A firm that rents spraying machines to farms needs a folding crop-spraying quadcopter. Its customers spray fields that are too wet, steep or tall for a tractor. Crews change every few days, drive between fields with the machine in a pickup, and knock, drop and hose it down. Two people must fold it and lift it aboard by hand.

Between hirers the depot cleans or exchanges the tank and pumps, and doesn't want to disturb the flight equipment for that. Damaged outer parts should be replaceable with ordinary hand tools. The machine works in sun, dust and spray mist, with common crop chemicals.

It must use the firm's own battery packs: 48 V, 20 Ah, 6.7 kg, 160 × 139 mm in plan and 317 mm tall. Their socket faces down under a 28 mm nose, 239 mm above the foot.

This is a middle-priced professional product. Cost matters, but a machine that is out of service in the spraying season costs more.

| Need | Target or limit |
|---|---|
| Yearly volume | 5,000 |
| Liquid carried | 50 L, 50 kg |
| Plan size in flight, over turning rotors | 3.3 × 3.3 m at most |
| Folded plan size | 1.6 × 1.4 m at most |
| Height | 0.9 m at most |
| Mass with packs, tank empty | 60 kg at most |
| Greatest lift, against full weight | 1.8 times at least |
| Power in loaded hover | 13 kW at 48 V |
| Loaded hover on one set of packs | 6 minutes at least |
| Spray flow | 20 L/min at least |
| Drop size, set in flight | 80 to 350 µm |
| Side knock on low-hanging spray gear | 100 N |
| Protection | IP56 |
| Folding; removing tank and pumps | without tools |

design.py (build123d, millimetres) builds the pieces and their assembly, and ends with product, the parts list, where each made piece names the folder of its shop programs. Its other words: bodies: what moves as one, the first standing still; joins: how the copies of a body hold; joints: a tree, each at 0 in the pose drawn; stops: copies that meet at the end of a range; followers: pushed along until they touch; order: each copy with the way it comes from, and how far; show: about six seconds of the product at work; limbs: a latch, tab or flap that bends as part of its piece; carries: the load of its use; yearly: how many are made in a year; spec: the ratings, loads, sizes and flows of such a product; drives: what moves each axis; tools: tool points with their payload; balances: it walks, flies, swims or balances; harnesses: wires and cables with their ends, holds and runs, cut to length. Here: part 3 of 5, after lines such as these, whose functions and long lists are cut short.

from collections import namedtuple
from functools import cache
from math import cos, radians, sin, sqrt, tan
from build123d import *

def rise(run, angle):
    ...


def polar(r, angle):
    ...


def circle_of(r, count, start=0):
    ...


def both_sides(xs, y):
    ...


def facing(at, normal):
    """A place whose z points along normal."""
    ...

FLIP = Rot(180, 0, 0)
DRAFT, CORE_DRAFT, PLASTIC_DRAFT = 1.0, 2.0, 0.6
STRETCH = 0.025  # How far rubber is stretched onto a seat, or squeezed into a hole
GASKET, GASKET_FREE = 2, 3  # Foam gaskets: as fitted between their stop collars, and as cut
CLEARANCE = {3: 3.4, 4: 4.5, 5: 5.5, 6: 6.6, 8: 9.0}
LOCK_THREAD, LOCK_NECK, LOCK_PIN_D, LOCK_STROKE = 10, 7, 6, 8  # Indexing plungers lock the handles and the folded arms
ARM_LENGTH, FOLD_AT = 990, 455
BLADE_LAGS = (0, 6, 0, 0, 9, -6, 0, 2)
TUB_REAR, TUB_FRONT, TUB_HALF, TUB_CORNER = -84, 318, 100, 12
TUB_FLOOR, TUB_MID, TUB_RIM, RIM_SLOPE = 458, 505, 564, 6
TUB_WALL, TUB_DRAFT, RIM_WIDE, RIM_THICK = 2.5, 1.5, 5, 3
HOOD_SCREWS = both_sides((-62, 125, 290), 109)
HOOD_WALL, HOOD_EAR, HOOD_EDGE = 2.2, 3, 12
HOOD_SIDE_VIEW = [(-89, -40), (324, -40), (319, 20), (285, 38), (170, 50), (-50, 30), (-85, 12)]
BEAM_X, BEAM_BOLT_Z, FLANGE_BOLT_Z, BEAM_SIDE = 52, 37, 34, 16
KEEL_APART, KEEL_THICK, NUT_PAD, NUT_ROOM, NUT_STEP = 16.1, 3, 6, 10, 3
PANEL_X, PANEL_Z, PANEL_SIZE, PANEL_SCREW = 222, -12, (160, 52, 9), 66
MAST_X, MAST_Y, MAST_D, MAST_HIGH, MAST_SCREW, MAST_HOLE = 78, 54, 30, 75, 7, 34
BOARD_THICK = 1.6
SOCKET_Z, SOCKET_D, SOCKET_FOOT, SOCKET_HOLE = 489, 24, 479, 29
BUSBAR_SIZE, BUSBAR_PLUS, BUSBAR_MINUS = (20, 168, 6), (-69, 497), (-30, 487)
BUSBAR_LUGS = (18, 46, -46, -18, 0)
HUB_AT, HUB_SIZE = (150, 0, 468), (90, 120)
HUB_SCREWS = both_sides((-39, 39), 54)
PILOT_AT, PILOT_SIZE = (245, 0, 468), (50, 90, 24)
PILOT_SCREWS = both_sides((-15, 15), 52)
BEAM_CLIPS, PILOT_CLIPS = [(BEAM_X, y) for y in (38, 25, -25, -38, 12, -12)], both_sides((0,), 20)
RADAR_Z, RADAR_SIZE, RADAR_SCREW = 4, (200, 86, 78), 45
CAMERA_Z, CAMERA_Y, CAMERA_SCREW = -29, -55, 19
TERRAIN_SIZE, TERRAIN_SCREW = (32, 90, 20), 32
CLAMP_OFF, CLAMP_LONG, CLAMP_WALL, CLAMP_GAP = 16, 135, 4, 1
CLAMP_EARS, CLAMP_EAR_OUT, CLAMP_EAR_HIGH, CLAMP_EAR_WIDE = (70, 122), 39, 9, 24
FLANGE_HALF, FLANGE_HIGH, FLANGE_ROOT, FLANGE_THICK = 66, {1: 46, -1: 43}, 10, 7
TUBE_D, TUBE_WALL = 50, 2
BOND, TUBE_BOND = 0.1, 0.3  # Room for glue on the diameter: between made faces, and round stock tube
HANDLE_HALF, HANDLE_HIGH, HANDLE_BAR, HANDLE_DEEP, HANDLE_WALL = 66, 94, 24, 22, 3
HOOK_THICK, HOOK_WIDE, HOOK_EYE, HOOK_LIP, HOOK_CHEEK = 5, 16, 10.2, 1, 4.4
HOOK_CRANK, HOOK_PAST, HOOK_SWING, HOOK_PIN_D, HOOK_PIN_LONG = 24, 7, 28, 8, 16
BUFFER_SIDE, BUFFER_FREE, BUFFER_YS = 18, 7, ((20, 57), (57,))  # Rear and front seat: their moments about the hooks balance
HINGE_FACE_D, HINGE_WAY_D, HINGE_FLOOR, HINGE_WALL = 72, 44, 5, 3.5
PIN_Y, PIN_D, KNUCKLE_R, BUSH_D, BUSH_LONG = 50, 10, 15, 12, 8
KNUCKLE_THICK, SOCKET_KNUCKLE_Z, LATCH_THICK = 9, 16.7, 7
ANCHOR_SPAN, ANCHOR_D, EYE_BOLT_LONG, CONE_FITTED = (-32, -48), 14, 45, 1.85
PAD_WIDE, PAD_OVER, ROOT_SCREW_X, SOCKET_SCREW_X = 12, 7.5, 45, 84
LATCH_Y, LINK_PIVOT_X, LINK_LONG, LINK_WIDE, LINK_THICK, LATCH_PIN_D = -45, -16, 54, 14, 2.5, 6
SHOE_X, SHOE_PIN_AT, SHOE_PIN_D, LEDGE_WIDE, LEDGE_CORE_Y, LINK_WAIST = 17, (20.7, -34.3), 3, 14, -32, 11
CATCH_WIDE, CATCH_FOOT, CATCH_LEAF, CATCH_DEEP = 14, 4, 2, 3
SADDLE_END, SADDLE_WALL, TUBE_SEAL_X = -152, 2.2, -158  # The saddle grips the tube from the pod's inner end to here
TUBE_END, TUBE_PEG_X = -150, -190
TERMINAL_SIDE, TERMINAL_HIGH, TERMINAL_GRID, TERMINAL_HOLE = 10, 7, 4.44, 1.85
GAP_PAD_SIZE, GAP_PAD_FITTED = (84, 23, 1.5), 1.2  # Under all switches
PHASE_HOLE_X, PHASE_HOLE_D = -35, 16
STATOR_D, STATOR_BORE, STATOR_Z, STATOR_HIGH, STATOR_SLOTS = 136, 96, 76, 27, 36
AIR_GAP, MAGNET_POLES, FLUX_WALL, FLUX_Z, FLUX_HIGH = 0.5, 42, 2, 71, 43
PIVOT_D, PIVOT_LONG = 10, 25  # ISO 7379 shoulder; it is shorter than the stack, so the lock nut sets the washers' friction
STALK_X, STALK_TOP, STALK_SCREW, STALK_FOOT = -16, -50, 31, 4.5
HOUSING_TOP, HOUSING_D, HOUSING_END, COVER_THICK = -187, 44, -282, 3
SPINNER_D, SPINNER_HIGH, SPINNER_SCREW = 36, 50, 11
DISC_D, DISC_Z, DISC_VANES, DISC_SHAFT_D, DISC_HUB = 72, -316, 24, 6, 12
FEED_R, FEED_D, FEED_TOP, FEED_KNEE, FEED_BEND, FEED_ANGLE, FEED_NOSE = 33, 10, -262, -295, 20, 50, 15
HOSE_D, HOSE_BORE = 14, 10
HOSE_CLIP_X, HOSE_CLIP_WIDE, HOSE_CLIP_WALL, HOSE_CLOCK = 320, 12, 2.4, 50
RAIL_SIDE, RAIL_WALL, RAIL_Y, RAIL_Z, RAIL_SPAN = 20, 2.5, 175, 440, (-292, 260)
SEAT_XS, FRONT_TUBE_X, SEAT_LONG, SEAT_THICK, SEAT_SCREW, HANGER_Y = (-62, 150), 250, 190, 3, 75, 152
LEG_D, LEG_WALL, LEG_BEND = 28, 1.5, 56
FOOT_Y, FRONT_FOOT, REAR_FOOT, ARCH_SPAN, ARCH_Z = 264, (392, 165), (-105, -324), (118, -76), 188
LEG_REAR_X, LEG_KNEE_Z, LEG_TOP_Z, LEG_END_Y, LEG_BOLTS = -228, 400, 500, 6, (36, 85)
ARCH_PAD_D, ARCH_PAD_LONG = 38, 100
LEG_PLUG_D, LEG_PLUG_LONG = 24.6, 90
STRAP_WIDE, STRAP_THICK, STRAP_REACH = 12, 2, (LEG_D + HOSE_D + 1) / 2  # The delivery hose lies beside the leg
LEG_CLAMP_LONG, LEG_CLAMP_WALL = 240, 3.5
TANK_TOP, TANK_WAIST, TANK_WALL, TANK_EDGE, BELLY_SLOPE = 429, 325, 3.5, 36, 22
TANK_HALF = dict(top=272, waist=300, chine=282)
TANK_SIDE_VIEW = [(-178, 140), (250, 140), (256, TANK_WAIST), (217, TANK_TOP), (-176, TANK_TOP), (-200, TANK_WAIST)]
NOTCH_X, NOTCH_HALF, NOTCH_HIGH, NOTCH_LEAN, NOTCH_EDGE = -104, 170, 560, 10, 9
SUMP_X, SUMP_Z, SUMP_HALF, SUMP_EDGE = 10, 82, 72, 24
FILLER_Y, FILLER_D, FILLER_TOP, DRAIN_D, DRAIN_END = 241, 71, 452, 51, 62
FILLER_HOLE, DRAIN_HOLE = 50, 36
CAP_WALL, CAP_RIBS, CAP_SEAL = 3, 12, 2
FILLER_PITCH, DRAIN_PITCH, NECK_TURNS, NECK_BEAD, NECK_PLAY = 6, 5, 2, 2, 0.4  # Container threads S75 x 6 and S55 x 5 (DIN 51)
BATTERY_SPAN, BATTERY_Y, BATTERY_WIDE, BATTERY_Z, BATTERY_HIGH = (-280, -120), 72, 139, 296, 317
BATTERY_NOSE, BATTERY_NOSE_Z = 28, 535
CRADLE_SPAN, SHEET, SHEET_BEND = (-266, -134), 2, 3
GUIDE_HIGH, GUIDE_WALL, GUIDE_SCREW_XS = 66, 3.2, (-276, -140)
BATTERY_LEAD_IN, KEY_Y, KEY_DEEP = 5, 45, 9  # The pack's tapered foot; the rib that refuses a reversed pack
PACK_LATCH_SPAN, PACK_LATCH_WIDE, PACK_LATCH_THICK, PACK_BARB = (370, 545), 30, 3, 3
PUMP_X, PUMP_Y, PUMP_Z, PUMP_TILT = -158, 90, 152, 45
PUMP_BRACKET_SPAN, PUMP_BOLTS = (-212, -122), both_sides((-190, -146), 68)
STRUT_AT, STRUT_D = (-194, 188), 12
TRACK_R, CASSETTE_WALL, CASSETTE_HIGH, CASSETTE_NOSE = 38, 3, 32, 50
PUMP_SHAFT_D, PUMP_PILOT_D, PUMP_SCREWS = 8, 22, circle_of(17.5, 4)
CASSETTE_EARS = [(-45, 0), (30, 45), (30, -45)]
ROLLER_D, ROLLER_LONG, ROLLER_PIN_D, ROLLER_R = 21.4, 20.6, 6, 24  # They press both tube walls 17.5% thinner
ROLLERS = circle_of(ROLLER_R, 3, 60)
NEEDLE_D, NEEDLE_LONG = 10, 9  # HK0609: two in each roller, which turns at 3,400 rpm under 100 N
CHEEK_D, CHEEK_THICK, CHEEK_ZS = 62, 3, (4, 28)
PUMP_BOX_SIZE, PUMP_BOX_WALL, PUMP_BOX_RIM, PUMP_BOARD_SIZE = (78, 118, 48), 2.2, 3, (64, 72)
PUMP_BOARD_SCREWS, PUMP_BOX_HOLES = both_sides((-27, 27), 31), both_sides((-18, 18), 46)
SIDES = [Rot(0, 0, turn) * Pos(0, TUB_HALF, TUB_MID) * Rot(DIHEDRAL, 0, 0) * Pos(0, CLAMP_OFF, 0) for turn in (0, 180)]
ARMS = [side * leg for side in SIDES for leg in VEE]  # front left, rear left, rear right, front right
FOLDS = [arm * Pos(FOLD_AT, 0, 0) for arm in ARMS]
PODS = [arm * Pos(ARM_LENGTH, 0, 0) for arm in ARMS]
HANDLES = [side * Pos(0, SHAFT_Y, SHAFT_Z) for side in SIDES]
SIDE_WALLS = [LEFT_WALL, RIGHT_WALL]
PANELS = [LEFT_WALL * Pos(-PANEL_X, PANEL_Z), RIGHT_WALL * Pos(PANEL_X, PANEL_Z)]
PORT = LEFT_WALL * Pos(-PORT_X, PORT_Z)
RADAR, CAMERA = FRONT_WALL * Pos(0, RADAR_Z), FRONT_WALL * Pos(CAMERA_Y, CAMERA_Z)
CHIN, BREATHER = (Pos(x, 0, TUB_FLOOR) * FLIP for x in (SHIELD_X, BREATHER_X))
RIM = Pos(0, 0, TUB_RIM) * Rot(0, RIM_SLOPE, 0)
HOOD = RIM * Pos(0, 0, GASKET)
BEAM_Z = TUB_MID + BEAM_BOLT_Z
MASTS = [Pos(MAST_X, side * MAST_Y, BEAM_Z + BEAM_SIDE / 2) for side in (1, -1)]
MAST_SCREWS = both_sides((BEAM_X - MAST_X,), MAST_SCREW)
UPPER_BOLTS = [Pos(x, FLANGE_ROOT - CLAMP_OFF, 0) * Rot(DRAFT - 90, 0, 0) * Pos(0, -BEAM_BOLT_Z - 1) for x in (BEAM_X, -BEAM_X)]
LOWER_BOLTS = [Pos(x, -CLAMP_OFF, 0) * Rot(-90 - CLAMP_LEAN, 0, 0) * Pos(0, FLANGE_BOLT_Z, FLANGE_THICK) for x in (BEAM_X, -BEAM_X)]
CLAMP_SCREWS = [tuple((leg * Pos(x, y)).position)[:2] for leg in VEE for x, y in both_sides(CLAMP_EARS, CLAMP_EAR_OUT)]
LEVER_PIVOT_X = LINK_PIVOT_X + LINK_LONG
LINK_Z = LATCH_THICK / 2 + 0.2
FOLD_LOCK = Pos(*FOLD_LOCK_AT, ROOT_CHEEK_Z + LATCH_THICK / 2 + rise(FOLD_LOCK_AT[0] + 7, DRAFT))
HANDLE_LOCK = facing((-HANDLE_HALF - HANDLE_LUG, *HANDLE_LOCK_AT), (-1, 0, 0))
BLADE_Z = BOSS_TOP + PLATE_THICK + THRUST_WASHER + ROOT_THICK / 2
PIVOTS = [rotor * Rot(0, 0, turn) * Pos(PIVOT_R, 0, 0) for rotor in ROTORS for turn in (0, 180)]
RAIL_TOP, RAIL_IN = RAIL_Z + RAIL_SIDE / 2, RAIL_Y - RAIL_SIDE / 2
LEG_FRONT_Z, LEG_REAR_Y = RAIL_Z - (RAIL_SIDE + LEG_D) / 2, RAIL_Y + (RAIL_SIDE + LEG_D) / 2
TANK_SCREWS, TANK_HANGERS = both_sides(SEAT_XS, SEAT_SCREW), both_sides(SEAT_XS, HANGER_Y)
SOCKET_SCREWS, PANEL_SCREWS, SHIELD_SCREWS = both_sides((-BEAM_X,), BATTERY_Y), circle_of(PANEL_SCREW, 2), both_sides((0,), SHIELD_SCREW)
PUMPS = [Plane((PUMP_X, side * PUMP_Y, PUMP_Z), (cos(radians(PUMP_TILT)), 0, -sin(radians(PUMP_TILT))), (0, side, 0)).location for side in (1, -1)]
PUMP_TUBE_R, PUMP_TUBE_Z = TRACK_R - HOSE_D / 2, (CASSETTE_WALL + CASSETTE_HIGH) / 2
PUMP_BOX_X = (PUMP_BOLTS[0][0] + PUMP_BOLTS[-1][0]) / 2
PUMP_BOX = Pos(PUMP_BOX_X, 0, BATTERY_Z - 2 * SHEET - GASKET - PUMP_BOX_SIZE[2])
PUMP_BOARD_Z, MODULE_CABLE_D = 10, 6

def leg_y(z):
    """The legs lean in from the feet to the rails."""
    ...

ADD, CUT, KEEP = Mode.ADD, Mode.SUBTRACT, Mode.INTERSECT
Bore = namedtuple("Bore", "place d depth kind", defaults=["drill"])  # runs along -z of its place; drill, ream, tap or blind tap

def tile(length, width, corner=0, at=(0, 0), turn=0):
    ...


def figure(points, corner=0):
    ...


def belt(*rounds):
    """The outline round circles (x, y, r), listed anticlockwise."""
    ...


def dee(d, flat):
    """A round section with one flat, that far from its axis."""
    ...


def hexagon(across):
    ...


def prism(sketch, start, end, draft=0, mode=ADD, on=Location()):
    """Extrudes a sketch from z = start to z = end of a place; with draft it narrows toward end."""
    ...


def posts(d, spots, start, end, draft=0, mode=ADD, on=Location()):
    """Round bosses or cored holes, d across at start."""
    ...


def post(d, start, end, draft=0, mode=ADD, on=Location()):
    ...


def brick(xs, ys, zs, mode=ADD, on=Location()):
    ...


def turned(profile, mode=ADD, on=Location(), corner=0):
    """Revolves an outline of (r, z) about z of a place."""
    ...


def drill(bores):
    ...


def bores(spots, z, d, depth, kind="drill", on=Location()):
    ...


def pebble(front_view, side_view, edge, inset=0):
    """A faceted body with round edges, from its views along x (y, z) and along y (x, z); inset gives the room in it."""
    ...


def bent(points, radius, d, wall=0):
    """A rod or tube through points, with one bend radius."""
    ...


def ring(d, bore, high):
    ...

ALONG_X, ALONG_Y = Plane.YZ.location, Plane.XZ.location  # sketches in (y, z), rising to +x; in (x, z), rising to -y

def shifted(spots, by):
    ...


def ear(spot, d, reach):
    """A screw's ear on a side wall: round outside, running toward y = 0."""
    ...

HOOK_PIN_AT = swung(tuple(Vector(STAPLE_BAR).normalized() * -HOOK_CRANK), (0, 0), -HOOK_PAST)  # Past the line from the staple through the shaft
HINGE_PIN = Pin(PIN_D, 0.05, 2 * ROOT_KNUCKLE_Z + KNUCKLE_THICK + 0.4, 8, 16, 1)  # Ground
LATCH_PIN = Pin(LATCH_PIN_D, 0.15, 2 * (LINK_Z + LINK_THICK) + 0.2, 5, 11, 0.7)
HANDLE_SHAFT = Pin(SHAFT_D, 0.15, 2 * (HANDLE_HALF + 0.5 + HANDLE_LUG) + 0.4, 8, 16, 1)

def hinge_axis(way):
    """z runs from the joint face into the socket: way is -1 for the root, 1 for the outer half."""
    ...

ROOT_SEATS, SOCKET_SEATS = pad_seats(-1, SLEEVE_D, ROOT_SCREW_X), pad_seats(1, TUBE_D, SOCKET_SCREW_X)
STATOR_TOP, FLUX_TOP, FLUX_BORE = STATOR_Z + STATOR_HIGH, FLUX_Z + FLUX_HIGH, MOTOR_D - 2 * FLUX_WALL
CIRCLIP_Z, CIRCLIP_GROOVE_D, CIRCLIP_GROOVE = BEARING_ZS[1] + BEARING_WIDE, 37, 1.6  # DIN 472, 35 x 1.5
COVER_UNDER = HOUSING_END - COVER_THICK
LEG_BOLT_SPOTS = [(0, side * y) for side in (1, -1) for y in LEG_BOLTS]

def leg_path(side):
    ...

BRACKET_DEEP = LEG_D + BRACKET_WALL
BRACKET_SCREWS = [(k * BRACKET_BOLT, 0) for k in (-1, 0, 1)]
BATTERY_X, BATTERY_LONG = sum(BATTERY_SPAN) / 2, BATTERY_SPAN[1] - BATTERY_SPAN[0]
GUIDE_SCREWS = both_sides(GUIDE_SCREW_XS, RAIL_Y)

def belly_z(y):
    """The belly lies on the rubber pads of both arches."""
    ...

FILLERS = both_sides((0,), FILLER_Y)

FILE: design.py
def tank_notch(inset):
    """The bay in the tank's back for the batteries and pumps."""
    front = [(-NOTCH_HALF - NOTCH_LEAN, 0), (NOTCH_HALF + NOTCH_LEAN, 0), (NOTCH_HALF, NOTCH_HIGH), (-NOTCH_HALF, NOTCH_HIGH)]
    return pebble(front, [(-400, 0), (NOTCH_X + 8, 0), (NOTCH_X + 8 - NOTCH_LEAN, NOTCH_HIGH), (-400, NOTCH_HIGH)], 12, -inset)


@cache
def tank_body(inset):
    right = [(60, belly_z(60)), (TANK_HALF["chine"], belly_z(TANK_HALF["chine"])), (TANK_HALF["waist"], TANK_WAIST), (TANK_HALF["top"], TANK_TOP)]
    flare = [(-SUMP_HALF, SUMP_Z), (SUMP_HALF, SUMP_Z), (SUMP_HALF + 40, SUMP_Z + 150), (-SUMP_HALF - 40, SUMP_Z + 150)]
    with BuildPart() as body:
        add(pebble(right + [(-y, z) for y, z in right[::-1]], TANK_SIDE_VIEW, TANK_EDGE, inset))
        add(tank_notch(inset), mode=CUT)
        fillet(body.edges(Select.NEW), NOTCH_EDGE - inset)
        add(pebble(flare, shifted(flare, (SUMP_X, 0)), SUMP_EDGE, inset))
        fillet(body.edges(Select.NEW), 5 + inset)
        posts(FILLER_D - 2 * inset, FILLERS, TANK_TOP - 50, FILLER_TOP - inset)
        fillet(body.edges(Select.NEW), 3 + inset)
        posts(DRAIN_D - 2 * inset, [(SUMP_X, 0)], SUMP_Z + 10, DRAIN_END + inset)
        fillet(body.edges(Select.NEW), 3 + inset)
        levels = body.edges().group_by(Axis.Z)
        fillet(levels[0] + levels[-1], max(inset, 1))
    return body.part


LEVEL_Z, LEVEL_LONG = 280, 260  # The level sensor reads from just above the sump to the full tank
LEVEL = Plane((NOTCH_X + 8, 0, 0), (0, 1, 0), (-NOTCH_HIGH, 0, -NOTCH_LEAN)).location * Pos(0, -LEVEL_Z)
LEVEL_SCREWS, LEVEL_SEAT = both_sides((0,), LEVEL_LONG / 2 - 10), LEVEL * Pos(0, 0, 1.2)  # The nuts' flanges squeeze their seals from 1.5 to 1.2 mm
TANK_NUT_D = {6: 9, 4: 6}


def tank_bores():
    return (bores(FILLERS, FILLER_TOP, FILLER_HOLE, TANK_WALL + 1) + [Bore(Pos(SUMP_X, 0, DRAIN_END) * FLIP, DRAIN_HOLE, TANK_WALL + 1)]
            + bores(TANK_SCREWS + TANK_HANGERS, TANK_TOP, TANK_NUT_D[6], TANK_WALL + 1) + bores(LEVEL_SCREWS, 0, TANK_NUT_D[4], TANK_WALL + 1, on=LEVEL))


NECKS = [Pos(*spot, FILLER_TOP) for spot in FILLERS]
DRAIN = Pos(SUMP_X, 0, DRAIN_END) * FLIP


def thread_start(pitch):
    return -3 - NECK_TURNS * pitch


def neck_thread(root, pitch, out, lower=0):
    """A moulded thread on a wall of radius root; out is 1 on a neck, -1 in a cap."""
    foot, tip, start = root - out * 0.6, root + out * NECK_BEAD, thread_start(pitch) - lower
    with BuildPart() as bead:
        with BuildLine() as path:
            Helix(pitch, NECK_TURNS * pitch, root, (0, 0, start))
        with BuildSketch(Plane.XZ):
            add(figure([(foot, start - 1.7), (tip + 0.03, start - 0.7), (tip - 0.06, start + 0.7), (foot, start + 1.7)]))
        sweep(path=path.wire(), is_frenet=True)
    return bead.part.rotate(Axis.Z, 45)


@cache
def tank_outside():
    with BuildPart() as tank:
        add(tank_body(0))
        for place in NECKS:
            add(neck_thread(FILLER_D / 2, FILLER_PITCH, 1).moved(place))
        add(neck_thread(DRAIN_D / 2, DRAIN_PITCH, 1).moved(DRAIN))
    return tank.part


def make_tank():
    with BuildPart() as tank:
        add(tank_outside())
        add(tank_body(TANK_WALL), mode=CUT)
        drill(tank_bores())
    return tank.part


def screw_cap(neck, pitch, hole):
    """Stands on the neck's end at z = 0, over its gasket."""
    top, hem, bore = CAP_SEAL + CAP_WALL, thread_start(pitch) - 5, neck + 2 * (NECK_BEAD + NECK_PLAY)
    with BuildPart() as cap:
        post(bore + 2 * CAP_WALL, hem, top, DRAFT)
        fillet(cap.edges().group_by(Axis.Z)[-1], 2)
        posts(5, circle_of(bore / 2 + CAP_WALL - 0.8, CAP_RIBS), hem, top - 3, CORE_DRAFT)
        post(bore + 1.4 * rise(CAP_SEAL - hem, 1.5), hem, CAP_SEAL, 1.5, CUT)
        add(neck_thread(bore / 2, pitch, -1, 2.05))
        post(hole, CAP_SEAL, top, mode=CUT)
    return cap.part


# ======================================================================== Pumps
def cassette_plan(inset=0):
    r = TRACK_R + CASSETTE_WALL
    return belt((0, 0, r - inset), (CASSETTE_NOSE - 4, 4 - r, 4 - inset), (CASSETTE_NOSE - 4, r - 4, 4 - inset))


def cassette_body():
    with BuildPart() as body:
        prism(cassette_plan(-0.4), CASSETTE_HIGH, 0, PLASTIC_DRAFT)
    return body.part


def make_pump_cassette():
    with BuildPart() as cassette:
        add(cassette_body())
        posts(8, CASSETTE_EARS, CASSETTE_HIGH, CASSETTE_HIGH - 9, PLASTIC_DRAFT)
        posts(5, [(x * 0.92, y * 0.92) for x, y in CASSETTE_EARS], CASSETTE_HIGH, CASSETTE_HIGH - 9, PLASTIC_DRAFT)
        prism(cassette_plan(CASSETTE_WALL - 0.2), CASSETTE_HIGH, CASSETTE_WALL, PLASTIC_DRAFT, CUT)
        for y in (PUMP_TUBE_R, -PUMP_TUBE_R):
            prism(belt((y, PUMP_TUBE_Z, 5.6), (y, CASSETTE_HIGH + 6, 6)), CASSETTE_NOSE - 5, CASSETTE_NOSE + 2, mode=CUT, on=ALONG_X)
        post(PUMP_PILOT_D + 0.2, 0, CASSETTE_WALL, mode=CUT)
        posts(2.3, CASSETTE_EARS, CASSETTE_HIGH, CASSETTE_HIGH - 9, mode=CUT)
        with Locations(*[(*spot, CASSETTE_WALL) for spot in PUMP_SCREWS]):
            CounterSinkHole(CLEARANCE[4] / 2, 4.5, CASSETTE_WALL, 90)
    return cassette.part


def make_pump_cover():
    with BuildPart() as cover:
        prism(cassette_plan(-0.4), 0, COVER_THICK, CORE_DRAFT)
        for x, y in CASSETTE_EARS:
            prism(belt((x, y, 4), (x * 0.8, y * 0.8, 5)), 0, COVER_THICK, CORE_DRAFT)
        post(30, COVER_THICK, COVER_THICK + 4.5, 30)
        post(26, 0, 5, 30, CUT)
        for spot in both_sides((CASSETTE_NOSE - 1.3,), PUMP_TUBE_R):  # Tongues hold the hose connectors down in their slots
            prism(tile(2.6, 10.6, 0, spot), 0, PUMP_TUBE_Z + 5.6 - CASSETTE_HIGH, DRAFT)
        posts(CLEARANCE[3], CASSETTE_EARS, 0, COVER_THICK, mode=CUT)
    return cover.part


def cheek_bores():
    return bores(ROLLERS, CHEEK_THICK, ROLLER_PIN_D, CHEEK_THICK, "ream")


def cheek_blank():
    with BuildPart() as cheek:
        post(CHEEK_D, 0, CHEEK_THICK)
        prism(dee(PUMP_SHAFT_D + 0.1, 3.05), 0, CHEEK_THICK, mode=CUT)
    return cheek.part


def make_rotor_cheek():
    with BuildPart() as cheek:
        add(cheek_blank())
        drill(cheek_bores())
    return cheek.part


def make_pump_roller():
    return ring(ROLLER_D, NEEDLE_D, ROLLER_LONG)


def box_plan(grow=0):
    return tile(PUMP_BOX_SIZE[0] + 2 * grow, PUMP_BOX_SIZE[1] + 2 * grow, 8 + grow)


def make_box_gasket():
    with BuildPart() as gasket:
        with BuildSketch():
            add(box_plan(PUMP_BOX_RIM))
            add(box_plan(-PUMP_BOX_WALL), mode=CUT)
        extrude(amount=GASKET_FREE)
    return gasket.part


def make_pump_box():
    """Holds the pump board; the bracket's web is its lid"""
    high, bolts = PUMP_BOX_SIZE[2], shifted(PUMP_BOLTS, (-PUMP_BOX_X, 0))
    with BuildPart() as box:
        prism(box_plan(), high, 0, DRAFT)
        fillet(box.edges().group_by(Axis.Z)[0], 2)
        prism(box_plan(PUMP_BOX_RIM), high, high - PUMP_BOX_WALL, CORE_DRAFT)
        for spot in bolts:
            prism(ear(spot, 14, 10), high, high - 3, CORE_DRAFT)
        posts(9, bolts, high, high + GASKET, CORE_DRAFT)
        prism(box_plan(-PUMP_BOX_WALL), high, PUMP_BOX_WALL, DRAFT, CUT)
        posts(6.5, PUMP_BOARD_SCREWS, PUMP_BOX_WALL, PUMP_BOARD_Z, DRAFT)
        posts(2.3, PUMP_BOARD_SCREWS, PUMP_BOARD_Z, 1.5, mode=CUT)
        posts(12.2, PUMP_BOX_HOLES, 0, PUMP_BOX_WALL, mode=CUT)
        posts(CLEARANCE[4], bolts, high + GASKET, high - 3, mode=CUT)
    return box.part


# ======================================================================== Bought parts
CAP_HEADS = {5: (8.5, 4), 6: (10, 5), 8: (13, 6)}  # ISO 4762: head, key
BUTTON_HEADS = {3: (5.7, 2), 4: (7.6, 2.5), 5: (9.5, 3), 6: (10.5, 4), 8: (14, 5)}  # ISO 7380: head, key
LOCK_NUTS = {4: (7, 3.2, 5), 6: (10, 5.2, 7), 8: (13, 6.8, 9.2)}  # ISO 10511: flats, hexagon, height
PAN_HEADS = {2.9: (5.5, 2.4), 4.2: (8, 3.5)}


def cap_screw(d, length):
    head, key = CAP_HEADS[d]
    with BuildPart() as screw:
        turned([(0, -length), (d * 0.4, -length), (d / 2, 0.6 - length), (d / 2, 0), (head / 2, 0), (head / 2, d - 0.5), (head / 2 - 0.4, d), (0, d)])
        prism(hexagon(key), d, d * 0.45, mode=CUT)
    return screw.part


def button_screw(d, length):
    head, key = BUTTON_HEADS[d]
    high = d * 0.55
    with BuildPart() as screw:
        turned([(0, -length), (d / 2, -length), (d / 2, 0), (head / 2, 0), (head / 2, high * 0.2), (head * 0.41, high * 0.6),
                (key * 0.62, high), (0, high)])
        prism(hexagon(key), high, high * 0.3, mode=CUT)
    return screw.part


def countersunk_screw(d, length):
    with BuildPart() as screw:
        turned([(0, -length), (d / 2, -length), (d / 2, -d * 0.62), (d * 1.12, 0), (0, 0)])
        prism(hexagon(BUTTON_HEADS[d][1]), 0, -d * 0.44, mode=CUT)
    return screw.part


def tapping_screw(d, length):
    head, high = PAN_HEADS[d]
    with BuildPart() as screw:
        turned([(0, -length), (d * 0.1, -length), (d / 2, d * 0.8 - length), (d / 2, 0), (head / 2, 0), (head / 2, high * 0.58),
                (head * 0.33, high), (0, high)])
        for turn in (0, 90):
            prism(tile(head * 0.5, d * 0.2, turn=turn), high, high * 0.4, mode=CUT)
    return screw.part


def shoulder_screw():
    with BuildPart() as screw:
        post(16, 0, 7)
        post(PIVOT_D - 0.03, 0, -PIVOT_LONG)
        post(8, -PIVOT_LONG, -PIVOT_LONG - 13)
        prism(hexagon(5), 7, 3, mode=CUT)
    return screw.part


def eye_bolt():
    """DIN 444 form LB; its origin is the eye's middle, and its shank points to -x."""
    with BuildPart() as bolt:
        post(LINK_WIDE, -LATCH_THICK / 2, LATCH_THICK / 2)
        post(6, -5, -EYE_BOLT_LONG, on=ALONG_X)
        post(LATCH_PIN_D, -LATCH_THICK, LATCH_THICK, mode=CUT)
    return bolt.part


def spring_pin(d, length):
    with BuildPart() as pin:
        add(ring(d + 0.04, d * 0.6, length))
        brick((0, d), (-0.2, 0.2), (0, length), CUT)
    return pin.part


def cone_washer():
    """DIN 6796 M6, pressed down from 2 mm."""
    with BuildPart() as washer:
        turned([(3.2, 0), (7, CONE_FITTED - 1.5), (7, CONE_FITTED), (3.2, 1.5)])
    return washer.part


LOCK_TOP = 9


def plunger_body():
    with BuildPart() as body:
        post(LOCK_THREAD, -LOCK_NECK, LOCK_TOP)
        prism(hexagon(12), 0, 4)
        post(LOCK_PIN_D + 0.06, -LOCK_NECK, LOCK_STROKE - 1, mode=CUT)
        post(4.1, 0, LOCK_TOP, mode=CUT)
    return body.part


def plunger_pin():
    """Pin and knob; the spring inside drives it out"""
    r, tip, top = LOCK_PIN_D / 2, -LOCK_NECK - LOCK_STROKE, LOCK_TOP + 7
    with BuildPart() as pin:
        turned([(0, tip), (r - 0.5, tip), (r, tip + 0.5), (r, -1), (2, -1), (2, LOCK_TOP), (5.5, LOCK_TOP), (9, top - 3), (9, top - 1), (7, top), (0, top)])
    return pin.part


def o_ring(bore, cord=2):
    with BuildPart() as seal:
        Torus((bore + cord) / 2, cord / 2)
    return seal.part


def rail_cap():
    inside = RAIL_SIDE - 2 * RAIL_WALL
    with BuildPart() as cap:
        prism(tile(RAIL_SIDE, RAIL_SIDE, 2), 0, 3, 20)
        prism(tile(inside - 3, inside - 3), 0, -9)
        for z in (-3, -6, -9):
            prism(tile(inside + 0.6, inside + 0.6, 1.5), z, z + 0.8)
        prism(tile(inside - 6, inside - 6), 1.5, -9, mode=CUT)
    return cap.part


def plain_nut(d, flats, high):
    with BuildPart() as nut:
        prism(hexagon(flats), 0, high)
        post(d, 0, high, mode=CUT)
    return nut.part


def lock_nut(d):
    flats, body, high = LOCK_NUTS[d]
    with BuildPart() as nut:
        add(plain_nut(d, flats, body))
        turned([(d / 2, body), (flats * 0.47, body), (flats * 0.4, high), (d / 2, high)])
    return nut.part


def e_clip(pin):
    with BuildPart() as clip:
        add(ring(pin.clip, pin.groove, pin.thick))
        prism(figure([(0, pin.groove * 0.4), (0, -pin.groove * 0.4), (pin.clip, -pin.groove * 0.5), (pin.clip, pin.groove * 0.5)]), 0, pin.thick, mode=CUT)
    return clip.part


def circlip():
    with BuildPart() as clip:
        add(ring(CIRCLIP_GROOVE_D, 31, 1.5))
        prism(figure([(0, 0), (30, -14), (30, 14)]), 0, 1.5, mode=CUT)
        eyes = [polar(14.6, angle) for angle in (35, -35)]
        posts(5.4, eyes, 0, 1.5)
        posts(2.5, eyes, 0, 1.5, mode=CUT)
    return clip.part


def blind_nut(d, length):
    with BuildPart() as nut:
        post(TANK_NUT_D[d] + 6, 0, 1)
        post(TANK_NUT_D[d], 0, -length)
        post(d, 1, 1.5 - length, mode=CUT)
    return nut.part


def gland(bore):
    with BuildPart() as part:
        turned([(0, -8), (6, -8), (6, 5.5), (8.35, 5.5), (8.35, 16), (6, 22), (0, 22)])
        prism(hexagon(15), 0, 3.5)
        post(bore, -8, 22, mode=CUT)
    return part.part

def arm_tube():
    start, end = FOLD_AT + HINGE_FLOOR, ARM_LENGTH + TUBE_END
    with BuildPart() as tube:
        post(TUBE_D, start, end, on=ALONG_X)
        post(TUBE_D - 2 * TUBE_WALL, start, end, mode=CUT, on=ALONG_X)
        drill([Bore(Pos(FOLD_AT + SOCKET_SCREW_X, 0, 0) * turn * Pos(0, 0, TUBE_D / 2), 5.4, 5) for turn in (Location(), FLIP)])
        drill([Bore(Pos(ARM_LENGTH + TUBE_PEG_X, 0, -TUBE_D / 2) * FLIP, 4.5, 5)])
    return tube.part


def stator():
    r, yoke = STATOR_D / 2, STATOR_BORE / 2 + 4
    with BuildPart() as part:
        with BuildSketch(Plane.XY.offset(STATOR_Z)):
            Circle(r)
            Circle(STATOR_BORE / 2, mode=CUT)
            with PolarLocations(r, STATOR_SLOTS, 180 / STATOR_SLOTS):
                Rectangle(2.4, 2.4, mode=CUT)
        extrude(amount=STATOR_HIGH)
        with BuildSketch(Plane.XY.offset(STATOR_Z - 4.5)):
            with PolarLocations((r + yoke) / 2, STATOR_SLOTS):
                Rectangle(r - yoke - 4, 8.6)
        extrude(amount=STATOR_HIGH + 9)
        brick((-yoke, PHASE_HOLE_X + 8), (-9, 9), (STATOR_Z, STATOR_Z + 10))
    return part.part


def magnet_ring():
    inner, outer = STATOR_D / 2 + AIR_GAP, (FLUX_BORE - BOND) / 2
    with BuildPart() as part:
        with BuildSketch(Plane.XY.offset(STATOR_Z)):
            Circle(outer)
            Circle(inner, mode=CUT)
            with PolarLocations(inner, MAGNET_POLES):
                Rectangle(3.4, 1.4, mode=CUT)
        extrude(amount=STATOR_HIGH)
    return part.part


SOCKET_PLUG, PLUG_SIZE = (BATTERY_SPAN[1] + 16, 0), (14.2, 44)


def battery():
    """It stands in the cradle, with its nose over the socket. The barb of a sprung lever in its back goes under the guide;
    a thumb presses the lever's tab, above the guide, to free it."""
    rear, front = BATTERY_SPAN
    top, half, foot = BATTERY_Z + BATTERY_HIGH, BATTERY_WIDE / 2, BATTERY_Z + 3 + rise(BATTERY_LEAD_IN, 65)
    (root, tab), wide, leaf = PACK_LATCH_SPAN, PACK_LATCH_WIDE / 2, rear + PACK_LATCH_THICK
    with BuildPart() as pack:
        prism(tile(BATTERY_LONG, BATTERY_WIDE, 10, (BATTERY_X, 0)), foot, top - 22)
        prism(tile(BATTERY_LONG, BATTERY_WIDE, 10, (BATTERY_X, 0)), foot, BATTERY_Z + 3, 25)
        fillet(pack.edges().group_by(Axis.Z)[-1], 6)
        prism(tile(2 * BATTERY_NOSE, 90, 8, (front, 0)), BATTERY_NOSE_Z, top - 30)
        prism(figure([(rear + 18, top - 24), (rear + 34, top), (front - 26, top), (front - 10, top - 24)]), -13, 13, on=ALONG_Y)
        prism(tile(88, 13, 5, (BATTERY_X + 4, top - 15.5)), -14, 14, mode=CUT, on=ALONG_Y)
        for x in (rear + 24, front - 40):
            brick((x - 7, x + 7), (8 - half, half - 8), (BATTERY_Z, BATTERY_Z + 3))
        for z in (*range(BATTERY_Z + 25, BATTERY_Z + 130, 15), *range(top - 82, top - 35, 14)):
            for y in (half, -half):
                brick((rear + 20, front - 20), (y - 2, y + 2), (z, z + 5), CUT)
        brick((rear, rear + KEY_DEEP + 1), (KEY_Y - 7, KEY_Y + 7), (BATTERY_Z, RAIL_TOP + GUIDE_HIGH), CUT)
        brick((rear, leaf + 10), (-wide - 1, wide + 1), (root, tab + 2), CUT)
        prism(figure([(leaf, root), (leaf, tab), (rear - 4, tab), (rear - 4, tab - 16), (rear, tab - 22), (rear, RAIL_TOP), (rear - PACK_BARB, RAIL_TOP),
                      (rear, RAIL_TOP - 14), (rear, root)]), -wide, wide, on=ALONG_Y)
        prism(tile(PLUG_SIZE[0], PLUG_SIZE[1] + 0.2, 2, SOCKET_PLUG), BATTERY_NOSE_Z, BATTERY_NOSE_Z + 19, mode=CUT)
        posts(14, [(rear + 30, 42)], top - 22, top - 20.5)
    return pack.part


SOCKET_TIP = BUSBAR_MINUS[0] + 12


def battery_socket():
    with BuildPart() as socket:
        post(SOCKET_D, TUB_REAR - 2, SOCKET_TIP, on=Pos(0, 0, SOCKET_Z) * ALONG_X)
        brick((TUB_REAR + 4, 0), (-15, 15), (BUSBAR_PLUS[1], 510), CUT)
        brick((BUSBAR_PLUS[0] + 11, 0), (-15, 15), (BUSBAR_MINUS[1], 510), CUT)
        brick((TUB_REAR + 4, 0), (-15, 15), (460, SOCKET_FOOT), CUT)
        prism(tile(28, PLUG_SIZE[1] + 6, 3, (TUB_REAR - 16, 0)), SOCKET_Z - 14, BATTERY_NOSE_Z - 2)
        prism(tile(*PLUG_SIZE, 2, SOCKET_PLUG), BATTERY_NOSE_Z - 2, BATTERY_NOSE_Z + 17)
        drill([Bore(Pos(x, 0, z), 6, 7.5) for x, z in (BUSBAR_PLUS, BUSBAR_MINUS)] + [Bore(Pos(-BEAM_X, 0, SOCKET_Z), CLEARANCE[5], 20)])
    return socket.part


def flight_controller():
    length, width, high = PILOT_SIZE
    with BuildPart() as unit:
        prism(tile(length, width, 4), 0, high)
        chamfer(unit.edges().group_by(Axis.Z)[-1], 1.5)
        prism(tile(length - 8, width + 24, 4), 0, 3)
        posts(CLEARANCE[3], PILOT_SCREWS, 0, 3, mode=CUT)
    return unit.part


def radar():
    width, high, deep = RADAR_SIZE
    with BuildPart() as unit:
        prism(tile(high, deep, 32, (high / 2 - 21, deep / 2 + 8)), -width / 2, width / 2, on=ALONG_X)
        fillet(unit.faces().filter_by(Axis.X).edges(), 10)
        prism(tile(2 * RADAR_SCREW + 24, 26, 5), 0, 30)
        posts(5, circle_of(RADAR_SCREW, 2), 0, 10, mode=CUT)
    return unit.part


def camera():
    with BuildPart() as unit:
        prism(tile(2 * CAMERA_SCREW + 10, 26, 5), 0, 30)
        post(20, 30, 38)
        post(14, 38, 36, 30, CUT)
        posts(3, circle_of(CAMERA_SCREW, 2), 0, 8, mode=CUT)
    return unit.part


def terrain_radar():
    with BuildPart() as unit:
        prism(tile(*TERRAIN_SIZE[:2], 4), 0, TERRAIN_SIZE[2])
        posts(3, both_sides((0,), TERRAIN_SCREW), 0, 8, mode=CUT)
    return unit.part


def rtk_antenna():
    with BuildPart() as unit:
        post(MAST_D - 2, 0, 56, 1.5)
        fillet(unit.edges().group_by(Axis.Z)[-1], 6)
        post(12, 0, -10)
    return unit.part


def link_antenna():
    """An angled whip on a two-hole foot."""
    with BuildPart() as unit:
        prism(belt((0, 0, 13), (STALK_SCREW, 0, 7), (0, 0, 13), (-STALK_SCREW, 0, 7)), 0, -STALK_FOOT)
        add(bent([(0, 0, -3), (0, 0, -22), (0, 88, -30)], 10, 13))
        posts(CLEARANCE[4], circle_of(STALK_SCREW, 2), 0, -STALK_FOOT, mode=CUT)
    return unit.part


def payload_socket():
    with BuildPart() as unit:
        prism(hexagon(19), 0, 3)
        post(16, 0, -11)
        post(12, 3, 13)
    return unit.part


PLUG_ELBOW, PLUG_TAIL, PLUG_TURN = 24, 28, -50


def payload_plug():
    with BuildPart() as unit:
        post(16, 4, PLUG_ELBOW + 8)
        post(13, 0, PLUG_TAIL, 3, on=Pos(0, 0, PLUG_ELBOW) * ALONG_X)
        post(12, 4, 13, mode=CUT)
    return unit.part


def atomiser_motor():
    with BuildPart() as motor:
        post(SPINNER_D, HOUSING_END, HOUSING_END + SPINNER_HIGH)
        post(12, HOUSING_END, COVER_UNDER - 10)
        post(DISC_SHAFT_D + 0.06, COVER_UNDER - 10, HOUSING_END + 20, mode=CUT)
        posts(3, circle_of(SPINNER_SCREW, 2, 90), HOUSING_END, HOUSING_END + 7, mode=CUT)
    return motor.part


def atomiser_shaft():
    with BuildPart() as shaft:
        post(DISC_SHAFT_D, DISC_Z + DISC_HUB, HOUSING_END + 20)
        prism(dee(DISC_SHAFT_D, 2.5), DISC_Z + 4, DISC_Z + DISC_HUB)
        post(3, DISC_Z + 4, DISC_Z + 12, mode=CUT)
    return shaft.part


def union_nut(tip, place=Location()):
    """A fitting's own nut, which squeezes the hose's end onto the barb inside it."""
    turned([(4.5, tip - 14), (8, tip - 14), (9.5, tip - 12), (9.5, tip - 2), (8, tip), (4.5, tip)], on=place)


VALVE_TOP = FEED_TOP + 42


def check_valve():
    with BuildPart() as valve:
        post(16, FEED_TOP - 12, FEED_TOP + 24)
        post(HOSE_BORE + 0.5, FEED_TOP + 24, VALVE_TOP)
        union_nut(VALVE_TOP)
        post(15, 0, -18, on=Pos(0, 0, FEED_TOP + 12) * ALONG_X)
        post(FEED_D, FEED_TOP - 12, FEED_TOP, mode=CUT)
        post(8, FEED_TOP, VALVE_TOP, mode=CUT)
    return valve.part


PUMP_MOTOR_D, PUMP_MOTOR_END, PUMP_SHAFT_END = 45, -76, CHEEK_ZS[1] + CHEEK_THICK


def pump_motor():
    with BuildPart() as motor:
        post(PUMP_MOTOR_D - 3, -SHEET, -32)
        post(PUMP_MOTOR_D, -32, PUMP_MOTOR_END)
        post(PUMP_PILOT_D, -SHEET, 2)
        post(PUMP_SHAFT_D + 0.06, 2, -20, mode=CUT)
        posts(4, PUMP_SCREWS, -SHEET, -SHEET - 9, mode=CUT)
    return motor.part


def pump_shaft():
    with BuildPart() as shaft:
        post(PUMP_SHAFT_D, -20, CHEEK_ZS[0])
        prism(dee(PUMP_SHAFT_D, 3), CHEEK_ZS[0], PUMP_SHAFT_END)
        post(4, PUMP_SHAFT_END, PUMP_SHAFT_END - 9, mode=CUT)
    return shaft.part


BARB_SEAT, BARB_TIP, ELBOW_X, ELBOW_TIP = CASSETTE_NOSE - 5.2, CASSETTE_NOSE + 20, CASSETTE_NOSE + 14, 28


def pump_tube():
    with BuildPart() as tube:
        with BuildLine() as path:
            Line((BARB_SEAT, PUMP_TUBE_R), (0, PUMP_TUBE_R))
            ThreePointArc((0, PUMP_TUBE_R), (-PUMP_TUBE_R, 0), (0, -PUMP_TUBE_R))
            Line((0, -PUMP_TUBE_R), (BARB_SEAT, -PUMP_TUBE_R))
        with BuildSketch(Plane((BARB_SEAT, PUMP_TUBE_R, 0), z_dir=(1, 0, 0))):
            Circle(HOSE_D / 2)
            Circle(HOSE_BORE / 2, mode=CUT)
        sweep(path=path.wire())
    return tube.part


def pump_connector(angled):
    start = (BARB_SEAT - 12, 0, 0)
    path = [start, (ELBOW_X, 0, 0), (ELBOW_X, 0, ELBOW_TIP)]
    with BuildPart() as barb:
        if angled:
            add(bent(path, 8, HOSE_BORE, 1))
        else:
            add(ring(HOSE_BORE, 8, BARB_TIP - start[0]).moved(Pos(start) * ALONG_X))
            union_nut(BARB_TIP, ALONG_X)
        for x in (start[0], start[0] + 5):
            turned([(4.5, x), (HOSE_BORE / 2 - 0.1, x), (HOSE_BORE / 2 + 0.6, x + 4), (4.5, x + 4)], on=ALONG_X)
        turned([(4.5, BARB_SEAT), (6.4, BARB_SEAT), (6.4, BARB_SEAT + 2), (5.5, BARB_SEAT + 2), (5.5, CASSETTE_NOSE + 0.5),
                (7.5, CASSETTE_NOSE + 0.5), (7.5, CASSETTE_NOSE + 3), (4.5, CASSETTE_NOSE + 3)], on=ALONG_X)
    return barb.part


COUPLING_TIP = ELBOW_TIP + 18


def hose_coupling():
    """Pushes onto the pump's elbow; its collet is pressed to part it when the module comes off"""
    with BuildPart() as coupling:
        post(18, ELBOW_TIP - 13, COUPLING_TIP - 13)
        post(15, ELBOW_TIP - 16, ELBOW_TIP - 13)
        post(HOSE_BORE + 0.5, ELBOW_TIP, COUPLING_TIP)
        union_nut(COUPLING_TIP)
        post(HOSE_BORE, ELBOW_TIP - 16, ELBOW_TIP, mode=CUT)
        post(7.5, ELBOW_TIP, COUPLING_TIP, mode=CUT)
    return coupling.part


OUTLET_FACE = CAP_SEAL + CAP_WALL
OUTLET_LEGS, OUTLET_LONG = [Rot(0, 0, turn) * Pos(0, 0, OUTLET_FACE + 10) * ALONG_X for turn in (-125, 125)], 32


def tank_outlet():
    with BuildPart() as tee:
        post(28, OUTLET_FACE, OUTLET_FACE + 17)
        post(25.6, OUTLET_FACE, OUTLET_FACE + 1.5, mode=CUT)
        post(20, OUTLET_FACE + 1.5, -5)
        for way in OUTLET_LEGS:
            post(HOSE_BORE + 0.5, 9, OUTLET_LONG, on=way)
            union_nut(OUTLET_LONG, way)
            post(8, 4, OUTLET_LONG, mode=CUT, on=way)
        post(14, -5, OUTLET_FACE + 14.5, mode=CUT)
    return tee.part


def strainer(hole, rim):
    """A basket that hangs in a neck; its rim stops the cap when the gasket round it is squeezed."""
    r = hole / 2 - 0.5
    with BuildPart() as basket:
        turned([(r - 1.5, CAP_SEAL), (rim / 2, CAP_SEAL), (rim / 2, 0), (r, 0), (r - 1, -50), (0, -50), (0, -48.5), (r - 2.5, -48.5)])
        for turn in range(0, 180, 45):
            prism(tile(rim, 3, turn=turn), -6, -44, mode=CUT)
    return basket.part


def vent_plug(d, wall):
    with BuildPart() as plug:
        post(d + 8, 0, 3, 20)
        turned([(0, 0), (d / 2, 0), (d / 2, -wall), (d / 2 + 0.35, -wall), (d / 2 - 0.4, -wall - 3), (0, -wall - 3)])
        post(d - 2, -wall - 3, 2, mode=CUT)
        for turn in (0, 60, 120):
            prism(tile(d + 2, 1.5, turn=turn), 0, -wall - 3, mode=CUT)
    return plug.part


LEVEL_SOCKET = (0, 86, 16)


def level_sensor():
    with BuildPart() as unit:
        prism(tile(24, LEVEL_LONG, 4), 1, 8)
        brick((-7, 7), (LEVEL_SOCKET[1] - 14, LEVEL_SOCKET[1]), (1, LEVEL_SOCKET[2] + 6))
        posts(CLEARANCE[4], LEVEL_SCREWS, 1, 8, mode=CUT)
    return unit.part


CLIP_FOOT, SIGNAL_D = 2, 3


def cable_clip(d):
    with BuildPart() as clip:
        prism(tile(2 * d + 6, 2 * d + 6, 2), 0, 1.5)
        posts(d + 3, [(0, CLIP_FOOT + d / 2)], -4, 4, on=ALONG_X)
        posts(d, [(0, CLIP_FOOT + d / 2)], -4, 4, mode=CUT, on=ALONG_X)
    return clip.part


def gap_pad():
    with BuildPart() as pad:
        prism(tile(*GAP_PAD_SIZE[:2]), 0, GAP_PAD_SIZE[2])
    return pad.part


def esc_terminal():
    """Its nine pins are soldered through the board"""
    with BuildPart() as terminal:
        prism(tile(TERMINAL_SIDE, TERMINAL_SIDE), 0, TERMINAL_HIGH)
        post(5, TERMINAL_HIGH, 0.5, mode=CUT)
    return terminal.part


LUG_THICK, FUSE_END = 1, (26, 0, 5)


def hub_fuse():
    with BuildPart() as fuse:
        prism(belt((0, 0, 5), (9, 0, 5)), 0, LUG_THICK)
        brick((8, FUSE_END[0]), (-5.5, 5.5), (0, 2 * FUSE_END[2]))
        post(CLEARANCE[5], 0, LUG_THICK, mode=CUT)
    return fuse.part


def hose_strap():
    """Buttoned over its stud round a leg and the hose beside it, and freed by hand; x points to the hose, z along the leg"""
    half, back, squeeze = STRAP_WIDE / 2, LEG_D / 2 + STRAP_THICK, 1 - STRETCH
    with BuildPart() as strap:
        prism(belt((0, 0, back), (STRAP_REACH, 0, HOSE_D / 2 + STRAP_THICK)), -half, half)
        post(8, back - 1, back + 2, on=facing((0, 0, 0), (-1, 0, 0)))
        prism(belt((0, 0, LEG_D / 2 * squeeze), (STRAP_REACH, 0, HOSE_D / 2 * squeeze)), -half, half, mode=CUT)
    return strap.part


def arch_pad():
    with BuildPart() as pad:
        post(ARCH_PAD_D, -ARCH_PAD_LONG / 2, ARCH_PAD_LONG / 2, on=ALONG_X)
        post(LEG_D, -ARCH_PAD_LONG / 2, ARCH_PAD_LONG / 2, mode=CUT, on=ALONG_X)
    return pad.part


# ======================================================================== Where the copies lie
def on(frames, *places):
    """Each of the places in each of the frames."""
    return [frame * place for frame in frames for place in places]


def at(spots, z, turn=Location()):
    return [Pos(*spot, z) * turn for spot in spots]


HOME = [Location()]
LINK_PINS = [(LINK_PIVOT_X, LATCH_Y), (LEVER_PIVOT_X, LATCH_Y)]
LINK_ANTENNAS = [PODS[0] * Pos(STALK_X, 0, 0) * Rot(0, 0, 180), PODS[3] * Pos(STALK_X, 0, 0)]
BRACKETS = [Pos(LEG_REAR_X, 0, RAIL_Z) * Rot(0, 0, turn) * Pos(0, -RAIL_Y - RAIL_SIDE / 2, 0) * Rot(90, 0, 0) for turn in (180, 0)]
SHAFT_HEADS = on(HANDLES, Pos(HANDLE_SHAFT.grip / 2 - 0.1, 0, 0) * ALONG_X)
INSIDE = Pos(0, 0, -TUB_WALL) * FLIP
BUSBARS = [Pos(x, 0, z) for x, z in (BUSBAR_PLUS, BUSBAR_MINUS)]
REAR_ROOF = [(HOOD * Pos(x, 0, z)).position for x, z in HOOD_SIDE_VIEW[4:6]]
MAST_ROOF = REAR_ROOF[0] + (REAR_ROOF[1] - REAR_ROOF[0]) * ((MAST_X - REAR_ROOF[0].X) / (REAR_ROOF[1].X - REAR_ROOF[0].X))
LEG_PLUGS = [Plane(*place).location for side in (1, -1) for place in (
    ((FRONT_TUBE_X, side * LEG_END_Y, LEG_FRONT_Z), (0, 0, 1), (0, side, 0)),
                                                                      ((LEG_REAR_X, side * LEG_REAR_Y, LEG_TOP_Z - LEG_PLUG_LONG), (0, 1, 0), (0, 0, 1)))]
PUMP_INLETS, PUMP_OUTLETS = ([pump * Pos(0, way * side * PUMP_TUBE_R, PUMP_TUBE_Z) for pump, side in zip(PUMPS, (1, -1))] for way in (1, -1))
BLADES = [pivot * Pos(0, 0, BLADE_Z) * Rot(0, 0, lag) for pivot, lag in zip(PIVOTS, BLADE_LAGS)]
GLANDS = on([PUMP_BOX], *at(PUMP_BOX_HOLES, 0, FLIP))
HOSE_STRAPS = [Plane(heel + (knee - heel) * 0.7, Vector(0, 1, 0).cross(knee - heel), knee - heel).location
               for heel, knee in ([Vector(p) for p in leg_path(side)[-3:-1]] for side in (1, -1))]

PLACES = {
    "Rail": at(both_sides((0,), RAIL_Y), RAIL_Z),
    "Cross tube": at([(x, 0) for x in SEAT_XS], RAIL_Z),
    "Front tube": [Pos(FRONT_TUBE_X, 0, RAIL_Z)],
    "Rail cap": [facing((x, y, RAIL_Z), (x, 0, 0)) for x, y in both_sides(RAIL_SPAN, RAIL_Y)],
    "Staple": at(both_sides((0,), RAIL_Y), RAIL_TOP),
    "Payload seat": at([(x, 0) for x in SEAT_XS], RAIL_TOP),
    "Buffer": at([spot for x, ys in zip(SEAT_XS, BUFFER_YS) for y in ys for spot in both_sides((x,), y)], RAIL_TOP + SEAT_THICK),
    "Cable clip": [Pos(SEAT_XS[0], 135, RAIL_TOP)],
    "Left leg": HOME,
    "Right leg": HOME,
    "Leg plug": LEG_PLUGS,
    "Arch pad": at(both_sides((sum(ARCH_SPAN) / 2,), leg_y(ARCH_Z)), ARCH_Z),
    "Hose strap": HOSE_STRAPS,
    "Leg clamp": [Pos(FRONT_TUBE_X, 0, LEG_FRONT_Z)],
    "Leg bolt": at(shifted(LEG_BOLT_SPOTS, (FRONT_TUBE_X, 0)), RAIL_TOP),
    "Leg nut": at(shifted(LEG_BOLT_SPOTS, (FRONT_TUBE_X, 0)), LEG_FRONT_Z - LEG_D / 2 - LEG_CLAMP_WALL - 0.5, FLIP),
    "Leg bracket": BRACKETS,
    "Bracket bolt": on(BRACKETS, *at(BRACKET_SCREWS, BRACKET_DEEP)),
    "Bracket nut": on(BRACKETS, *at(BRACKET_SCREWS, -RAIL_SIDE - SHEET, FLIP)),
    "Tank": HOME,
    "Tank nut": at(TANK_SCREWS + TANK_HANGERS, TANK_TOP),
    "Hanger screw": at(TANK_HANGERS, RAIL_TOP),
    "Tank screw": at(TANK_SCREWS, RAIL_TOP + SEAT_THICK),
    "Filler cap": NECKS,
    "Filler gasket": on(NECKS, Pos(0, 0, CAP_SEAL) * FLIP),
    "Vent plug": at(FILLERS, FILLER_TOP + OUTLET_FACE),
    "Filter cap": [DRAIN],
    "Strainer": [DRAIN],
    "Filler sieve": NECKS,
    "Drain gasket": [DRAIN * Pos(0, 0, CAP_SEAL) * FLIP],
    "Tank outlet": [DRAIN],
    "Outlet seal": [DRAIN * Pos(0, 0, OUTLET_FACE + 0.75)],
    "Outlet nut": [DRAIN * Pos(0, 0, CAP_SEAL) * FLIP],
    "Level sensor": [LEVEL_SEAT],
    "Sensor seal": on([LEVEL], *at(LEVEL_SCREWS, 0)),
    "Sensor nut": on([LEVEL_SEAT], *at(LEVEL_SCREWS, 0)),
    "Sensor screw": on([LEVEL_SEAT], *at(LEVEL_SCREWS, 8)),
    "Battery cradle": [Pos(0, 0, BATTERY_Z - SHEET)],
    "Battery guide": [Pos(0, 0, RAIL_TOP)],
    "Guide screw": at(GUIDE_SCREWS, RAIL_TOP + 3),
    "Battery": at(both_sides((0,), BATTERY_Y), 0),
    "Pump bracket": [Pos(0, 0, BATTERY_Z - SHEET) * FLIP],
    "Pump strut": [Pos(STRUT_AT[0], 0, STRUT_AT[1])],
    "Strut screw": [facing((STRUT_AT[0], side * PUMP_Y, STRUT_AT[1]), (0, side, 0)) for side in (1, -1)],
    "Pump box": [PUMP_BOX],
    "Box gasket": [PUMP_BOX * Pos(0, 0, PUMP_BOX_SIZE[2])],
    "Box bolt": at(PUMP_BOLTS, BATTERY_Z),
    "Box nut": at(PUMP_BOLTS, BATTERY_Z - 2 * SHEET - GASKET - 3, FLIP),
    "Pump board": [PUMP_BOX * Pos(0, 0, PUMP_BOARD_Z)],
    "Pump board screw": on([PUMP_BOX], *at(PUMP_BOARD_SCREWS, PUMP_BOARD_Z + BOARD_THICK)),
    "Gland": GLANDS,
    "Gland nut": on([PUMP_BOX], *at(PUMP_BOX_HOLES, PUMP_BOX_WALL)),
    "Pump motor": PUMPS,
    "Pump shaft": PUMPS,
    "Pump cassette": PUMPS,
    "Cassette screw": on(PUMPS, *at(PUMP_SCREWS, CASSETTE_WALL)),
    "Rotor cheek": on(PUMPS, *[Pos(0, 0, z) for z in CHEEK_ZS]),
    "Roller pin": on(PUMPS, *at(ROLLERS, CHEEK_ZS[0] - 0.5)),
    "Pump roller": on(PUMPS, *at(ROLLERS, PUMP_TUBE_Z - ROLLER_LONG / 2)),
    "Roller bearing": on(on(PUMPS, *at(ROLLERS, PUMP_TUBE_Z)), Pos(0, 0, -1 - NEEDLE_LONG), Pos(0, 0, 1)),
    "Cheek washer": on(PUMPS, Pos(0, 0, PUMP_SHAFT_END)),
    "Cheek screw": on(PUMPS, Pos(0, 0, PUMP_SHAFT_END + 1)),
    "Pump tube": on(PUMPS, Pos(0, 0, PUMP_TUBE_Z)),
    "Pump inlet": PUMP_INLETS,
    "Pump outlet": PUMP_OUTLETS,
    "Hose coupling": on(PUMP_OUTLETS, Pos(ELBOW_X, 0, 0)),
    "Pump cover": on(PUMPS, Pos(0, 0, CASSETTE_HIGH)),
    "Pump cover screw": on(PUMPS, *at(CASSETTE_EARS, CASSETTE_HIGH + COVER_THICK)),
    "Fuselage": HOME,
    "Breather": [BREATHER],
    "Beam": [Pos(x, 0, BEAM_Z) for x in (BEAM_X, -BEAM_X)],
    "Lower clamp": SIDES,
    "Upper clamp": SIDES,
    "Beam bolt": on(SIDES, *UPPER_BOLTS),
    "Flange bolt": on(SIDES, *LOWER_BOLTS),
    "Flange nut": on(on(SIDES, *LOWER_BOLTS), Pos(0, 0, -FLANGE_THICK - NUT_PAD) * FLIP * Rot(0, 0, 30)),
    "Clamp screw": on(SIDES, *at(CLAMP_SCREWS, CLAMP_GAP + CLAMP_EAR_HIGH)),
    "Wall grommet": SIDE_WALLS,
    "Handle": HANDLES,
    "Hook": on(HANDLES, ALONG_X * Pos(0, 0, -HOOK_THICK / 2)),
    "Hook pin": on(HANDLES, Pos(-HOOK_PIN_LONG / 2, *HOOK_PIN_AT) * ALONG_X),
    "Handle shaft": SHAFT_HEADS,
    "Handle clip": on(SHAFT_HEADS, Pos(0, 0, -HANDLE_SHAFT.grip - HANDLE_SHAFT.thick) * Rot(0, 0, -90)),
    "Handle washer": on(HANDLES, Pos(HANDLE_HALF - 0.3, 0, 0) * ALONG_X),
    "Handle lock": on(HANDLES, HANDLE_LOCK),
    "Handle lock pin": on(HANDLES, HANDLE_LOCK),
    "Side panel": PANELS,
    "Panel screw": on(PANELS, *at(PANEL_SCREWS, PANEL_SIZE[2])),
    "Bottom shield": [CHIN],
    "Shield screw": on([CHIN], *at(SHIELD_SCREWS, 3)),
    "Terrain radar": [CHIN],
    "Terrain screw": on([CHIN], *at(both_sides((0,), TERRAIN_SCREW), 0, INSIDE)),
    "Radar": [RADAR],
    "Radar screw": on([RADAR], *at(circle_of(RADAR_SCREW, 2), 0, INSIDE)),
    "Camera": [CAMERA],
    "Camera screw": on([CAMERA], *at(circle_of(CAMERA_SCREW, 2), 0, INSIDE)),
    "Payload socket": [PORT],
    "Socket nut": [PORT * INSIDE],
    "Payload plug": [PORT * Rot(0, 0, PLUG_TURN)],
    "Battery socket": at(both_sides((0,), BATTERY_Y), 0),
    "Socket bush": at(both_sides((TUB_REAR + rise(TUB_MID - SOCKET_Z, TUB_DRAFT),), BATTERY_Y), SOCKET_Z, ALONG_X),
    "Socket screw": at(SOCKET_SCREWS, BUSBAR_MINUS[1]),
    "Busbar": BUSBARS,
    "Busbar screw": on(BUSBARS, *at(both_sides((0,), BATTERY_Y), BUSBAR_SIZE[2])),
    "Lug screw": on(BUSBARS, *at([(0, y) for y in BUSBAR_LUGS], BUSBAR_SIZE[2] + LUG_THICK)),
    "Hub fuse": [BUSBARS[0] * Pos(0, 0, BUSBAR_SIZE[2])],
    "Hub board": [Pos(HUB_AT)],
    "Hub screw": on([Pos(HUB_AT)], *at(HUB_SCREWS, BOARD_THICK)),
    "Flight controller": [Pos(PILOT_AT)],
    "Controller screw": on([Pos(PILOT_AT)], *at(PILOT_SCREWS, 3)),
    "Lead clip": at(BEAM_CLIPS, BEAM_Z - BEAM_SIDE / 2, FLIP) + on([Pos(PILOT_AT)], *at(PILOT_CLIPS, PILOT_SIZE[2])),
    "Antenna mast": MASTS,
    "Mast screw": on(MASTS, *at(MAST_SCREWS, 3)),
    "RTK antenna": on(MASTS, Pos(0, 0, MAST_HIGH)),
    "Antenna nut": on(MASTS, Pos(0, 0, MAST_HIGH - 3) * FLIP),
    "Hood gasket": [RIM],
    "Hood": [HOOD],
    "Hood screw": on([HOOD], *at(HOOD_SCREWS, HOOD_EAR)),
    "Mast bush": at(both_sides((MAST_X,), MAST_Y), MAST_ROOF.Z, FLIP),
    "Sleeve": ARMS,
    "Hose clip": on(ARMS[1:3], Pos(HOSE_CLIP_X, 0, 0) * Rot(HOSE_CLOCK, 0, 0) * ALONG_X),
    "Hinge root": FOLDS,
    "Root screw": on(FOLDS, *ROOT_SEATS),
    "Eye bolt": on(FOLDS, Pos(LINK_PIVOT_X, LATCH_Y)),
    "Jam nut": on(FOLDS, Pos(ANCHOR_SPAN[0], LATCH_Y) * ALONG_X),
    "Latch washer": on(FOLDS, Pos(ANCHOR_SPAN[1], LATCH_Y) * ALONG_X * FLIP, Pos(ANCHOR_SPAN[1] - 2 * CONE_FITTED, LATCH_Y) * ALONG_X),
    "Latch nut": on(FOLDS, Pos(ANCHOR_SPAN[1] - 2 * CONE_FITTED, LATCH_Y) * ALONG_X * FLIP),
    "Fold lock": on(FOLDS, FOLD_LOCK),
    "Fold lock pin": on(FOLDS, FOLD_LOCK),
    "Hinge liner": on(FOLDS, hinge_axis(-1), hinge_axis(1)),
    "Hinge socket": FOLDS,
    "Hinge bush": on(FOLDS, *[Pos(0, PIN_Y, way * SOCKET_KNUCKLE_Z - BUSH_LONG / 2) for way in (1, -1)]),
    "Cam shoe": FOLDS,
    "Shoe pin": on(FOLDS, Pos(*SHOE_PIN_AT, -LEDGE_WIDE / 2)),
    "Hinge pin": on(FOLDS, Pos(0, PIN_Y, HINGE_PIN.grip / 2 - 0.2)),
    "Hinge clip": on(FOLDS, Pos(0, PIN_Y, -HINGE_PIN.grip / 2 - 0.2 - HINGE_PIN.thick) * Rot(0, 0, -90)),
    "Latch link": on(FOLDS, *[Pos(LINK_PIVOT_X, LATCH_Y, z) for z in (LINK_Z, -LINK_Z - LINK_THICK)]),
    "Latch lever": on(FOLDS, Pos(LEVER_PIVOT_X, LATCH_Y)),
    "Latch pin": on(FOLDS, *at(LINK_PINS, LINK_Z + LINK_THICK)),
    "Latch clip": on(FOLDS, *at(LINK_PINS, LINK_Z + LINK_THICK - LATCH_PIN.grip - LATCH_PIN.thick, Rot(0, 0, 90))),
    "Safety catch": on(FOLDS, SOCKET_SEATS[0]),
    "Catch screw": on(FOLDS, SOCKET_SEATS[0] * Pos(0, 0, CATCH_FOOT)),
    "Tube screw": on(FOLDS, SOCKET_SEATS[1]),
    "Arm tube": ARMS,
    "Tube bung": on(PODS, Pos(TUBE_END, 0, 0) * ALONG_X),
    "Tube seal": on(PODS, Pos(TUBE_SEAL_X, 0, 0) * ALONG_X),
    "Motor mount": PODS,
    "ESC case": PODS,
